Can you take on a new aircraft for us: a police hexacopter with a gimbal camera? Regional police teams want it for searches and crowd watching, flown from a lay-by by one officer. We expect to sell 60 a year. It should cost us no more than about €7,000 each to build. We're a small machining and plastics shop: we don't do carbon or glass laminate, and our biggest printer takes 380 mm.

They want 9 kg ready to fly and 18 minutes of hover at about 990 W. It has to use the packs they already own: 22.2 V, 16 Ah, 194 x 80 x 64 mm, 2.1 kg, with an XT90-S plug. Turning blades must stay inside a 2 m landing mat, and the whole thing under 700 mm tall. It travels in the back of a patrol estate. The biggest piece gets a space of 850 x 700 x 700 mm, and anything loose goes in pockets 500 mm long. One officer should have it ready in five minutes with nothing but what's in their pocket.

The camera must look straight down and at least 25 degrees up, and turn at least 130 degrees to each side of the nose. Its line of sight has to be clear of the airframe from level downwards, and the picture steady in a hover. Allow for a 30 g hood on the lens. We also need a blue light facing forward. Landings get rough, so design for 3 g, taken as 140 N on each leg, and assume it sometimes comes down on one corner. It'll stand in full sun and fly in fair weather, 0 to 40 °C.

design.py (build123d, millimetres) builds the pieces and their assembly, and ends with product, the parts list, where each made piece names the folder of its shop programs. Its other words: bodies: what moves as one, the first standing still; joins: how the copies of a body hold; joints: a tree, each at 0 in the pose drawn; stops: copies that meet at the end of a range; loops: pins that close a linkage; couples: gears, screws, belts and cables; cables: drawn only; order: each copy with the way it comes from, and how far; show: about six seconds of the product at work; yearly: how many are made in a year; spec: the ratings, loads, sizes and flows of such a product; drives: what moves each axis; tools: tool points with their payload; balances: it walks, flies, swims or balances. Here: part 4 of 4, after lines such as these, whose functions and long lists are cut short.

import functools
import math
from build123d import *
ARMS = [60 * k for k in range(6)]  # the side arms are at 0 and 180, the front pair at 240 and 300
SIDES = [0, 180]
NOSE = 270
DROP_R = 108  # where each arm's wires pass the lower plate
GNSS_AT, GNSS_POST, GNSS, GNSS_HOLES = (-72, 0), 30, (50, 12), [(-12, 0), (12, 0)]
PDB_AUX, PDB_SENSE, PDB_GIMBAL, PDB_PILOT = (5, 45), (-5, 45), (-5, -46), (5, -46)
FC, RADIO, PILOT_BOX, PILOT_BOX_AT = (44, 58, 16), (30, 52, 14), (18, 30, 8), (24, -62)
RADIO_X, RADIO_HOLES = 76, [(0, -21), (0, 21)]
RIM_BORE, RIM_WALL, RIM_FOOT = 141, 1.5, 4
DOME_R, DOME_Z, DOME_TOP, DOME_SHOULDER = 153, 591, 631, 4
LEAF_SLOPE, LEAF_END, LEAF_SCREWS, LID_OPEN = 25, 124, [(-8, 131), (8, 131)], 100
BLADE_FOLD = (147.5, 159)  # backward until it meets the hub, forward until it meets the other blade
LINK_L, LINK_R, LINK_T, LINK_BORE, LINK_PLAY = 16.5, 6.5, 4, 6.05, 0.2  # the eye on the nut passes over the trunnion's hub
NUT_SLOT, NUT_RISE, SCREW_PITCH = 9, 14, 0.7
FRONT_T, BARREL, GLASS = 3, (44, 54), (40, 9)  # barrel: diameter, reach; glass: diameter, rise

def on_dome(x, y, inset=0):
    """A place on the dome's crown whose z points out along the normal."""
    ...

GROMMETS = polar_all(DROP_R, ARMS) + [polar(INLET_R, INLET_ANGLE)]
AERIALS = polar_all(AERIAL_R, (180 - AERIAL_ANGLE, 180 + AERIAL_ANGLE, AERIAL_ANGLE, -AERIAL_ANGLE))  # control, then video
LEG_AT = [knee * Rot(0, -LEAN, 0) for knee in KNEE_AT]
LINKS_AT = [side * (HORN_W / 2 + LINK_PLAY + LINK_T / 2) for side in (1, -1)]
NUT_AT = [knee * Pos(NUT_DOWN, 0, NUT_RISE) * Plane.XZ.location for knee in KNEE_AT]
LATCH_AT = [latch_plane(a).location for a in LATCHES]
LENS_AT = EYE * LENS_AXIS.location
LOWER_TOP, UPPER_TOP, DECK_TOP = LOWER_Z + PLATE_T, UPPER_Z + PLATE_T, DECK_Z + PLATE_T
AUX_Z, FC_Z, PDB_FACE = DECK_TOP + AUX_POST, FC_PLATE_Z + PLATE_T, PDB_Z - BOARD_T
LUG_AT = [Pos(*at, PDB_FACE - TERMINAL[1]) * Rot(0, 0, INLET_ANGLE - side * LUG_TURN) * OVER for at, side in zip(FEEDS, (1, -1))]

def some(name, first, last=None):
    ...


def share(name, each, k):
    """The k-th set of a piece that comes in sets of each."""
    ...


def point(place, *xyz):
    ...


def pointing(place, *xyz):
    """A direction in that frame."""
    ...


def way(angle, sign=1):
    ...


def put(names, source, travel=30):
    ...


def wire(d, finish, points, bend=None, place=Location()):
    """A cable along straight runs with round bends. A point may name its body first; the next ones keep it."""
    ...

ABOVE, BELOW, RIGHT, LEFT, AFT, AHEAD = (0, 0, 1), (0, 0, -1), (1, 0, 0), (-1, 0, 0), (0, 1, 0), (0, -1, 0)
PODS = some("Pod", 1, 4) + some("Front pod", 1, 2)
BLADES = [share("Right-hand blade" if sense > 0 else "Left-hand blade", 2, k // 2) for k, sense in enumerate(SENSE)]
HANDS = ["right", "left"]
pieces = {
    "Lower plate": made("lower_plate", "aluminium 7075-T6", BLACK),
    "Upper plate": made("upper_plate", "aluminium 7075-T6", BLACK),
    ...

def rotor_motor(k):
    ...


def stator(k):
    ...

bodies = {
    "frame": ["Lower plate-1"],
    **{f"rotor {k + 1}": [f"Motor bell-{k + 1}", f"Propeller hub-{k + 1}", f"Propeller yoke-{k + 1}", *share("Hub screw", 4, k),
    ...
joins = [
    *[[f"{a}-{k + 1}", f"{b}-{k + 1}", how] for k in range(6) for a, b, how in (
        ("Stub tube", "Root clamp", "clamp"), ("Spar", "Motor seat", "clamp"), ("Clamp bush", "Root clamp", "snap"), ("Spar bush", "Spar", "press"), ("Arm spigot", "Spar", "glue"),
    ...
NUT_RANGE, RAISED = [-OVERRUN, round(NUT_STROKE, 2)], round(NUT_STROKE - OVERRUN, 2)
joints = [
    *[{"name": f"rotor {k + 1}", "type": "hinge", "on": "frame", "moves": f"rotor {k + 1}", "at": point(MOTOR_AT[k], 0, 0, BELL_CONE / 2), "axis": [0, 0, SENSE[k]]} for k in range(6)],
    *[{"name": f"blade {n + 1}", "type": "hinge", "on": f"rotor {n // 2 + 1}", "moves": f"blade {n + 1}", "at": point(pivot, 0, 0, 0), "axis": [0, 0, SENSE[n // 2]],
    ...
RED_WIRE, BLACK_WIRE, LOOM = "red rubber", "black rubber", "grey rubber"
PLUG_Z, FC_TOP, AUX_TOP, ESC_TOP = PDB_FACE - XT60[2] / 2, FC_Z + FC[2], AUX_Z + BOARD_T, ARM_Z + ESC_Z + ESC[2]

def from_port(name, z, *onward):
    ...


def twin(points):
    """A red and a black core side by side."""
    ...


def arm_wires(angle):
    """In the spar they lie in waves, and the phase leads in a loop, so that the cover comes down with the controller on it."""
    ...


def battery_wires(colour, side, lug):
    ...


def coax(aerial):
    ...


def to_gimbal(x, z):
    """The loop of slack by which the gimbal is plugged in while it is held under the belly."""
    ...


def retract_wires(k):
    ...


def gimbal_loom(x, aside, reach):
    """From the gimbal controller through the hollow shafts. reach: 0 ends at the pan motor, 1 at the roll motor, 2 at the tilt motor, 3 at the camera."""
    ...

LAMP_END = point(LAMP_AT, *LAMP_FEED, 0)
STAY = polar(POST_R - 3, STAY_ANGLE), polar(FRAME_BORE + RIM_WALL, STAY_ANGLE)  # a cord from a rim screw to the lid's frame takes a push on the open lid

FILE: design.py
cables = [
    *[w for a in ARMS for w in arm_wires(a)],
    *battery_wires(RED_WIRE, 1, LUG_AT[0]), *battery_wires(BLACK_WIRE, -1, LUG_AT[1]), *map(coax, AERIALS), *retract_wires(0), *retract_wires(1),
    *[gimbal_loom(x, aside, reach) for x, reach in ((2, 0), (-2, 1)) for aside in (-0.9, 0.9)], gimbal_loom(0, -1.7, 2), gimbal_loom(0, 0, 2), gimbal_loom(0, 1.7, 3),
    *twin(from_port("feed", 490, (*PDB_AUX, 490), (*PDB_AUX, PDB_FACE))),
    *twin([(*PDB_GIMBAL, PDB_FACE), (*PDB_GIMBAL, 490), *to_gimbal(-2, 480)]),
    *twin([(*PDB_PILOT, PDB_FACE), (*PDB_PILOT, 492), (PILOT_BOX_AT[0], PILOT_BOX_AT[1] - 10, 486), (PILOT_BOX_AT[0], PILOT_BOX_AT[1] - 10, DECK_TOP + PILOT_BOX[2])]),
    *twin([(PILOT_BOX_AT[0], PILOT_BOX_AT[1] + 10, DECK_TOP + PILOT_BOX[2]), (PILOT_BOX_AT[0], PILOT_BOX_AT[1] + 10, 488), (16, -23, 488), (16, -23, FC_TOP)]),
    wire(2, LOOM, [(*PDB_SENSE, PDB_FACE), (*PDB_SENSE, 492), (PDB_SENSE[0], 24, 492), (PDB_SENSE[0], 24, FC_TOP)]),
    wire(3, LOOM, from_port("logic", 489, (0, 22, 489), (0, 22, FC_TOP)), 9.5),
    *twin(from_port("camera", 485, (-28, -38, 485), *to_gimbal(-6, 485))),
    *twin(from_port("video", 474, (RADIO_X, 20, 474), (RADIO_X, 20, DECK_TOP + RADIO[2]))),
    *twin(from_port("lamp", 505, (-72, 30, 505), (-72, -30, 505), (-22, -108, 505), (LAMP_END[0], -116, 505), (LAMP_END[0], -116, LAMP_END[2]), LAMP_END)),
    wire(2, LOOM, [(-FC[0] / 2, -6, FC_Z + 9), (-RADIO_X, -6, FC_Z + 9), (-RADIO_X, -6, DECK_TOP + RADIO[2])]),
    wire(2, LOOM, [(2, -FC[1] / 2, FC_Z + 9), *to_gimbal(2, FC_Z + 9)]),
    wire(2, LOOM, [(RADIO_X, -20, DECK_TOP + RADIO[2]), (RADIO_X, -20, 476), *to_gimbal(5.5, 476)]),
    wire(2, LOOM, [(-FC[0] / 2, 7, FC_Z + 9), (2 - DROP_R, 7, FC_Z + 9), (2 - DROP_R, 7, UPPER_TOP + 6), (GNSS_AT[0] - 22, 3, UPPER_TOP + 20), (GNSS_AT[0] - 22, 3, UPPER_TOP + GNSS_POST)]),
    wire(1.5, "black fabric", [(*STAY[0], UPPER_TOP + RIM_FOOT + 2), (STAY[0][0] + 2, -10, UPPER_TOP + RIM_FOOT + 2), ("lid", STAY[0][0] + 2, -10, DOME_Z + 2.5), (*STAY[1], DOME_Z + 2.5)]),
]


def arm_steps(k):
    n, out, inward = k + 1, way(ARMS[k]), way(ARMS[k], -1)
    return [{"group": f"socket {n}", "steps": [{"put": [f"Socket carrier-{n}"]}, put(f"Stub socket-{n}", out, 20)]},
            {"group": f"stub {n}", "steps": [{"put": [f"Stub tube-{n}"]}, put(f"@socket {n}", out, 75)]}, put(f"@stub {n}", out, 190),
            {"group": f"cover {n}", "steps": [{"put": [f"Pod cover-{n}"]}, put(f"Speed controller-{n}", ABOVE, 45), put(share("Controller screw", 2, k), ABOVE, 45),
                                              put(f"Motor plug-{n}", way(ARMS[k] + 90), 9)]},
            {"group": f"spar {n}", "steps": [{"put": [f"Spar-{n}"]}, put(f"Spar bush-{n}", out, 12)]},
            {"group": f"arm {n}", "steps": [
                {"put": [PODS[k]]}, put(f"Motor seat-{n}", ABOVE, 70), put(f"@spar {n}", inward, 110), put(f"Pinch screw-{n}", BELOW, 55),
                put(rotor_motor(k), ABOVE, 35), put(share("Motor screw", 4, k), BELOW, 70), put(f"@cover {n}", BELOW, 60), put(share("Pod screw", 2, k), BELOW, 65),
                put(f"Arm fairing-{n}", inward, 220), put(f"Arm spigot-{n}", inward, 40), put(f"Plug carrier-{n}", inward, 22), put(f"Spigot plug-{n}", inward, 16)]},
            put(f"@arm {n}", out, 80)]


def retract_steps(k):
    n, out, fore, aft, down = k + 1, SIDES[k], way(SIDES[k] - 90), way(SIDES[k] + 90), pointing(LEG_AT[k], *BELOW)
    screws, pair = share("Retract motor screw", 2, k), lambda name, travel: [put(copy, side, travel) for copy, side in zip(share(name, 2, k), (fore, aft))]
    return [{"group": f"leg {n}", "steps": [{"put": [f"Leg socket-{n}"]}, put(f"Leg-{n}", down, 45), put(f"Tee-{n}", down, 50), put(f"Skid-{n}", AFT, 400), *pair("Foot", 45)]},
            {"group": f"trunnion {n}", "steps": [{"put": [f"Trunnion-{n}"]}, *pair("Pivot bush", 12), *pair("Horn pin", 12), *pair("Lock link", 8), put(f"Socket key-{n}", down, 15),
                                                 put(f"@leg {n}", down, 10), put(f"Socket screw-{n}", pointing(LEG_AT[k], *ABOVE))]},
            {"group": f"nut {n}", "steps": [{"put": [f"Barrel nut-{n}"]}, put(f"Nut magnet-{n}", fore, 5)]},
            {"group": f"retract {n}", "steps": [
                {"put": [f"Leg bracket-{n}"]}, put(f"@trunnion {n}", BELOW, 40), put(f"Pivot wave washer-{n}", ABOVE, 45), put(f"Pivot pin-{n}", aft, 45), put(f"Pivot set screw-{n}", BELOW, 10),
                put(f"@nut {n}", fore, 45), put([f"Retract motor-{n}", f"Lead screw-{n}"], way(out, -1), 150),
                {"put": screws[:1], "path": [way(out, 8), [0, 0, 12]]}, {"put": screws[1:], "path": [way(out, 8), way(out + 90, 5), [0, 0, 24]]},
                put(f"Limit board-{n}", fore, 10), put(share("Limit board screw", 2, k), fore, 10)]},
            put(f"@retract {n}", BELOW, 45), put(share("Bracket screw", 4, k), BELOW)]


def propeller_steps(k):
    n = k + 1
    parts = [share("Blade washer", 2, k), BLADES[k], share("Blade washer", 2, k + 6), share("Blade wave spring", 2, k), f"Propeller yoke-{n}", share("Blade screw", 2, k)]
    return [{"group": f"propeller {n}", "steps": [{"put": [f"Propeller hub-{n}"]}, *[put(part, ABOVE) for part in parts]]}, put(f"@propeller {n}", ABOVE), put(share("Hub screw", 4, k), ABOVE)]


order = [
    {"put": ["Lower plate-1"]}, put(some("Plate grommet", 1, len(GROMMETS)), ABOVE, 10), {"put": some("Battery strap", 1, 2), "in_place": "threaded"}, put(some("Clamp pin", 1, 12), ABOVE, 12),
    put(some("Root clamp", 1, 6), ABOVE), put(some("Clamp foot screw", 1, 16), BELOW), *[put(f"Clamp bush-{k + 1}", way(a, -1), 10) for k, a in enumerate(ARMS)],
    put(some("Hub post", 1, 6), ABOVE, 40), put(some("Hub post screw", 1, 6), BELOW),
    put(some("Power board post", 1, 4), BELOW), put(some("Power board screw", 1, 4), ABOVE, 45),
    {"group": "power board", "steps": [{"put": ["Power board-1"]}, put(some("Arm socket", 1, 6) + some("Power terminal", 1, 2), BELOW)]},
    put("@power board", BELOW), put(some("Power board screw", 5, 8), BELOW),
    put(some("Deck post", 1, 6), BELOW), put(some("Deck post screw", 1, 6), ABOVE, 45), put("Battery pad-1", ABOVE, 40),
    {"group": "front waist", "steps": [{"put": ["Front waist-1"]}, put("Lamp lens-1", AFT, 130), put("Lamp board-1", AFT, 100), put(some("Lamp screw", 1, 2), AFT, 100)]},
    put("@front waist", AHEAD, 120), put("Right waist-1", way(NOSE + 120), 120), put("Left waist-1", way(NOSE - 120), 120), put(some("Waist screw", 1, 12), ABOVE, 60),
    put(some("Control aerial", 1, 2) + some("Video aerial", 1, 2), BELOW), put(some("Aerial screw", 1, 4), ABOVE, 60),
    *[step for k in range(2) for step in retract_steps(k)],
    *[step for k in range(6) for step in arm_steps(k)], put(some("Arm lock screw", 1, 6), ABOVE),
    *[put(f"Arm plug-{k + 1}", way(a), 12) for k, a in enumerate(ARMS)],
    {"group": "receiver", "steps": [{"put": ["Satellite receiver-1"]}, put(some("Receiver post", 1, 2), BELOW, 15)]},
    {"group": "upper plate", "steps": [{"put": ["Upper plate-1"]}, put("Battery socket-1", ABOVE), put(some("Battery socket screw", 1, 2), BELOW),
                                       put("@receiver", ABOVE), put(some("Receiver screw", 1, 2), BELOW)]},
    put("@upper plate", ABOVE, 40), put(some("Clamp screw", 1, 24), ABOVE, 45), put(some("Cable lug", 1, 2), BELOW), put(some("Terminal screw", 1, 2), BELOW),
    {"group": "deck", "steps": [
        {"put": ["Deck-1"]}, put(some("Controller damper", 1, 4) + some("Gimbal damper", 1, 4), ABOVE), put(some("Damper screw", 1, 8), BELOW),
        put(["Damping plate-1", *some("Hanger bar", 1, 2)], ABOVE), put(some("Damper screw", 9, 16), ABOVE), put(some("Gimbal post", 1, 4), BELOW), put(some("Gimbal post screw", 1, 4), ABOVE),
        put(some("Regulator standoff", 1, 4), ABOVE), put(some("Regulator nut", 1, 4), BELOW), put("Regulator board-1", ABOVE), put(some("Regulator screw", 1, 4), ABOVE),
        put(["Flight controller-1", "Control radio-1", "Video transmitter-1", "Power module-1"], ABOVE), put(some("Radio screw", 1, 4), BELOW)]},
    put("@deck", BELOW, 50), put(some("Belly standoff", 1, 6), BELOW), put("Belly-1", BELOW, 90), put(some("Belly screw", 1, 6), BELOW),
    {"group": "case", "steps": [{"put": ["Camera case-1"]}, put("Counterweight-1", AHEAD, 55), put(some("Counterweight screw", 1, 2), RIGHT, 10)]},
    {"group": "lens", "steps": [{"put": ["Camera front-1"]}, put("Camera module-1", AFT, 45), put(some("Module screw", 1, 2), AHEAD, 50), put("Front glass-1", AHEAD)]},
    {"group": "gimbal", "steps": [
        {"put": ["Gimbal plate-1"]}, put("Cable bush-1", ABOVE, 15), put("Pan neck-1", BELOW), put([*stator(0), "Gimbal motor bell-1"], BELOW), put(some("Pan base screw", 1, 4), ABOVE),
        put("Gimbal controller-1", ABOVE), put(some("Gimbal controller screw", 1, 2), BELOW),
        put("Yaw arm-1", BELOW), put(some("Pan bell screw", 1, 4), BELOW), put("Gimbal cap-1", BELOW, 10),
        put([*stator(1), "Gimbal motor bell-2"], AHEAD), put(share("Gimbal base screw", 4, 0), AFT), put("Gimbal cap-2", AFT, 10),
        put("Roll arm-1", AHEAD), put(share("Gimbal bell screw", 4, 0), AHEAD), put("Gimbal cap-3", AHEAD, 10),
        put([*stator(2), "Gimbal motor bell-3"], LEFT), put(share("Gimbal base screw", 4, 1), RIGHT), put("Gimbal cap-4", RIGHT, 10),
        put("@case", LEFT), put(share("Gimbal bell screw", 4, 1), LEFT, 85), put("Gimbal cap-5", LEFT, 10), put("@lens", AHEAD, 50), put(some("Case screw", 1, 4), AHEAD, 50),
        put("Gimbal plug-1", AHEAD, 10)]},
    put("@gimbal", BELOW), put(some("Gimbal post screw", 5, 8), BELOW),
    put("Battery-1", ABOVE, 80), put("Battery plug-1", ABOVE),
    {"group": "lid", "steps": [{"put": ["Dome-1"]}, put("Lid frame-1", BELOW), put("Hinge leaf-1", ABOVE), *[put(f"Leaf screw-{k + 1}", -on_dome(x, y).z_dir, 25) for k, (x, y) in enumerate(LEAF_SCREWS)],
                               *[step for k, place in enumerate(LATCH_AT) for step in (put([f"Latch body-{k + 1}", f"Latch spindle-{k + 1}"], pointing(place, *ABOVE)),
                                                                                       put(f"Latch nut-{k + 1}", pointing(place, *BELOW)))]]},
    {"group": "top", "steps": [{"put": ["Lid rim-1"]}, put("Lid gasket-1", ABOVE, 15), put(some("Rim screw", 1, 6), ABOVE, 40), put("@lid", ABOVE, 50), put(some("Friction washer", 1, 2), ABOVE, 10),
                               put("Hinge washer-1", RIGHT, 5), put("Hinge spring-1", RIGHT, 5), put("Hinge spring-2", RIGHT, 5), put("Hinge screw-1", RIGHT, 55), put("Hinge washer-2", LEFT, 12), put("Hinge nut-1", LEFT, 12),
                               *[{"put": [f"Latch cam-{k + 1}"], "path": [pointing(place, 0, 0, -3), pointing(place, -30, 0, 0), [0, 0, -45]]} for k, place in enumerate(LATCH_AT)],
                               *[put(f"Latch screw-{k + 1}", pointing(place, *BELOW)) for k, place in enumerate(LATCH_AT)]]},
    put("@top", ABOVE, 60),  # the lid is then opened to tighten the rim's screws
    *[step for k in range(6) for step in propeller_steps(k)],
]


def flight(turns, seconds, **pose):
    return {"move": {**{f"rotor {k + 1}": 360 * turns for k in range(6)}, **{name.replace("_", " "): value for name, value in pose.items()}}, "seconds": seconds, "steady": True}


product = {
    "name": "Police hexacopter with gimbal camera",
    "yearly": 60,
    "balances": True,
    "pieces": pieces,
    "bodies": bodies,
    "joins": joins,
    "joints": joints,
    "stops": [{"joint": "lid", "at": 0, "between": ["Lid frame-1", "Lid gasket-1"]}, {"joint": "lid", "at": LID_OPEN, "between": ["Hinge leaf-1", "Lid rim-1"]},
              *[{"joint": f"blade {n + 1}", "at": end, "between": [BLADES[n // 2][n % 2], met]} for n in range(12)
                for end, met in ((-BLADE_FOLD[0], f"Propeller hub-{n // 2 + 1}"), (BLADE_FOLD[1], BLADES[n // 2][1 - n % 2]))],
              *[{"joint": f"{hand} nut", "at": end, "between": [f"Barrel nut-{k + 1}", f"Leg bracket-{k + 1}"]} for k, hand in enumerate(HANDS) for end in NUT_RANGE]],
    "loops": [{"between": [f"{hand} link {n + 1}", f"{hand} leg"], "at": point(nut, 0, -LINK_L, z), "axis": [0, 1, 0]} for hand, nut in zip(HANDS, NUT_AT) for n, z in enumerate(LINKS_AT)],
    "couples": [{"follows": f"{hand} screw", "drive": f"{hand} nut", "ratio": 360 / SCREW_PITCH, "between": [f"Lead screw-{k + 1}", f"Barrel nut-{k + 1}"]} for k, hand in enumerate(HANDS)],
    "drives": [
        *[{"joint": f"rotor {k + 1}", "by": [f"Motor windings-{k + 1}", f"Motor bell-{k + 1}"], "rated": 0.5, "peak": 0.9, "speed": 28000} for k in range(6)],
        *[{"joint": name, "by": [f"Gimbal motor windings-{k + 1}", f"Gimbal motor bell-{k + 1}"], "rated": 0.08, "peak": 0.12, "speed": 120} for k, name in enumerate(("pan", "roll", "tilt"))],
        # a nut needs 70 N to lift its leg: 0.035 N m on the greased screw, 0.11 if it has run dry
        *[{"joint": f"{hand} nut", "by": [f"Retract motor-{k + 1}", f"Lead screw-{k + 1}"], "rated": 150, "peak": 300, "speed": 5.8} for k, hand in enumerate(HANDS)]],
    "tools": [{"on": "Camera front-1", "at": point(LENS_AT, 0, 0, BARREL[1]), "payload_kg": 0.03}],
    "cables": cables,
    "order": order,
    "show": [{"light": True, "seconds": 0.3}, flight(2, 0.7), flight(6, 1.5, right_nut=RAISED, left_nut=RAISED, tilt=-45), flight(9, 1, pan=120, tilt=-80), flight(13, 1.5, pan=-120, roll=25, tilt=-30),
             flight(15, 0.7, pan=-30, roll=-25, tilt=20), flight(18, 1.3, pan=0, roll=0, tilt=0, right_nut=0, left_nut=0)],
    "spec": {"grams": 9000,
             "volts": 22.2, "watts": 990, "run_hours": 0.3, "size": [None, None, 636],
             "loads": [{"on": "Motor seat-1", "newtons": 36, "way": list(ABOVE)}, {"on": "Tee-1", "newtons": 140, "way": list(ABOVE)}]},  # full thrust; a landing at 3 g
}
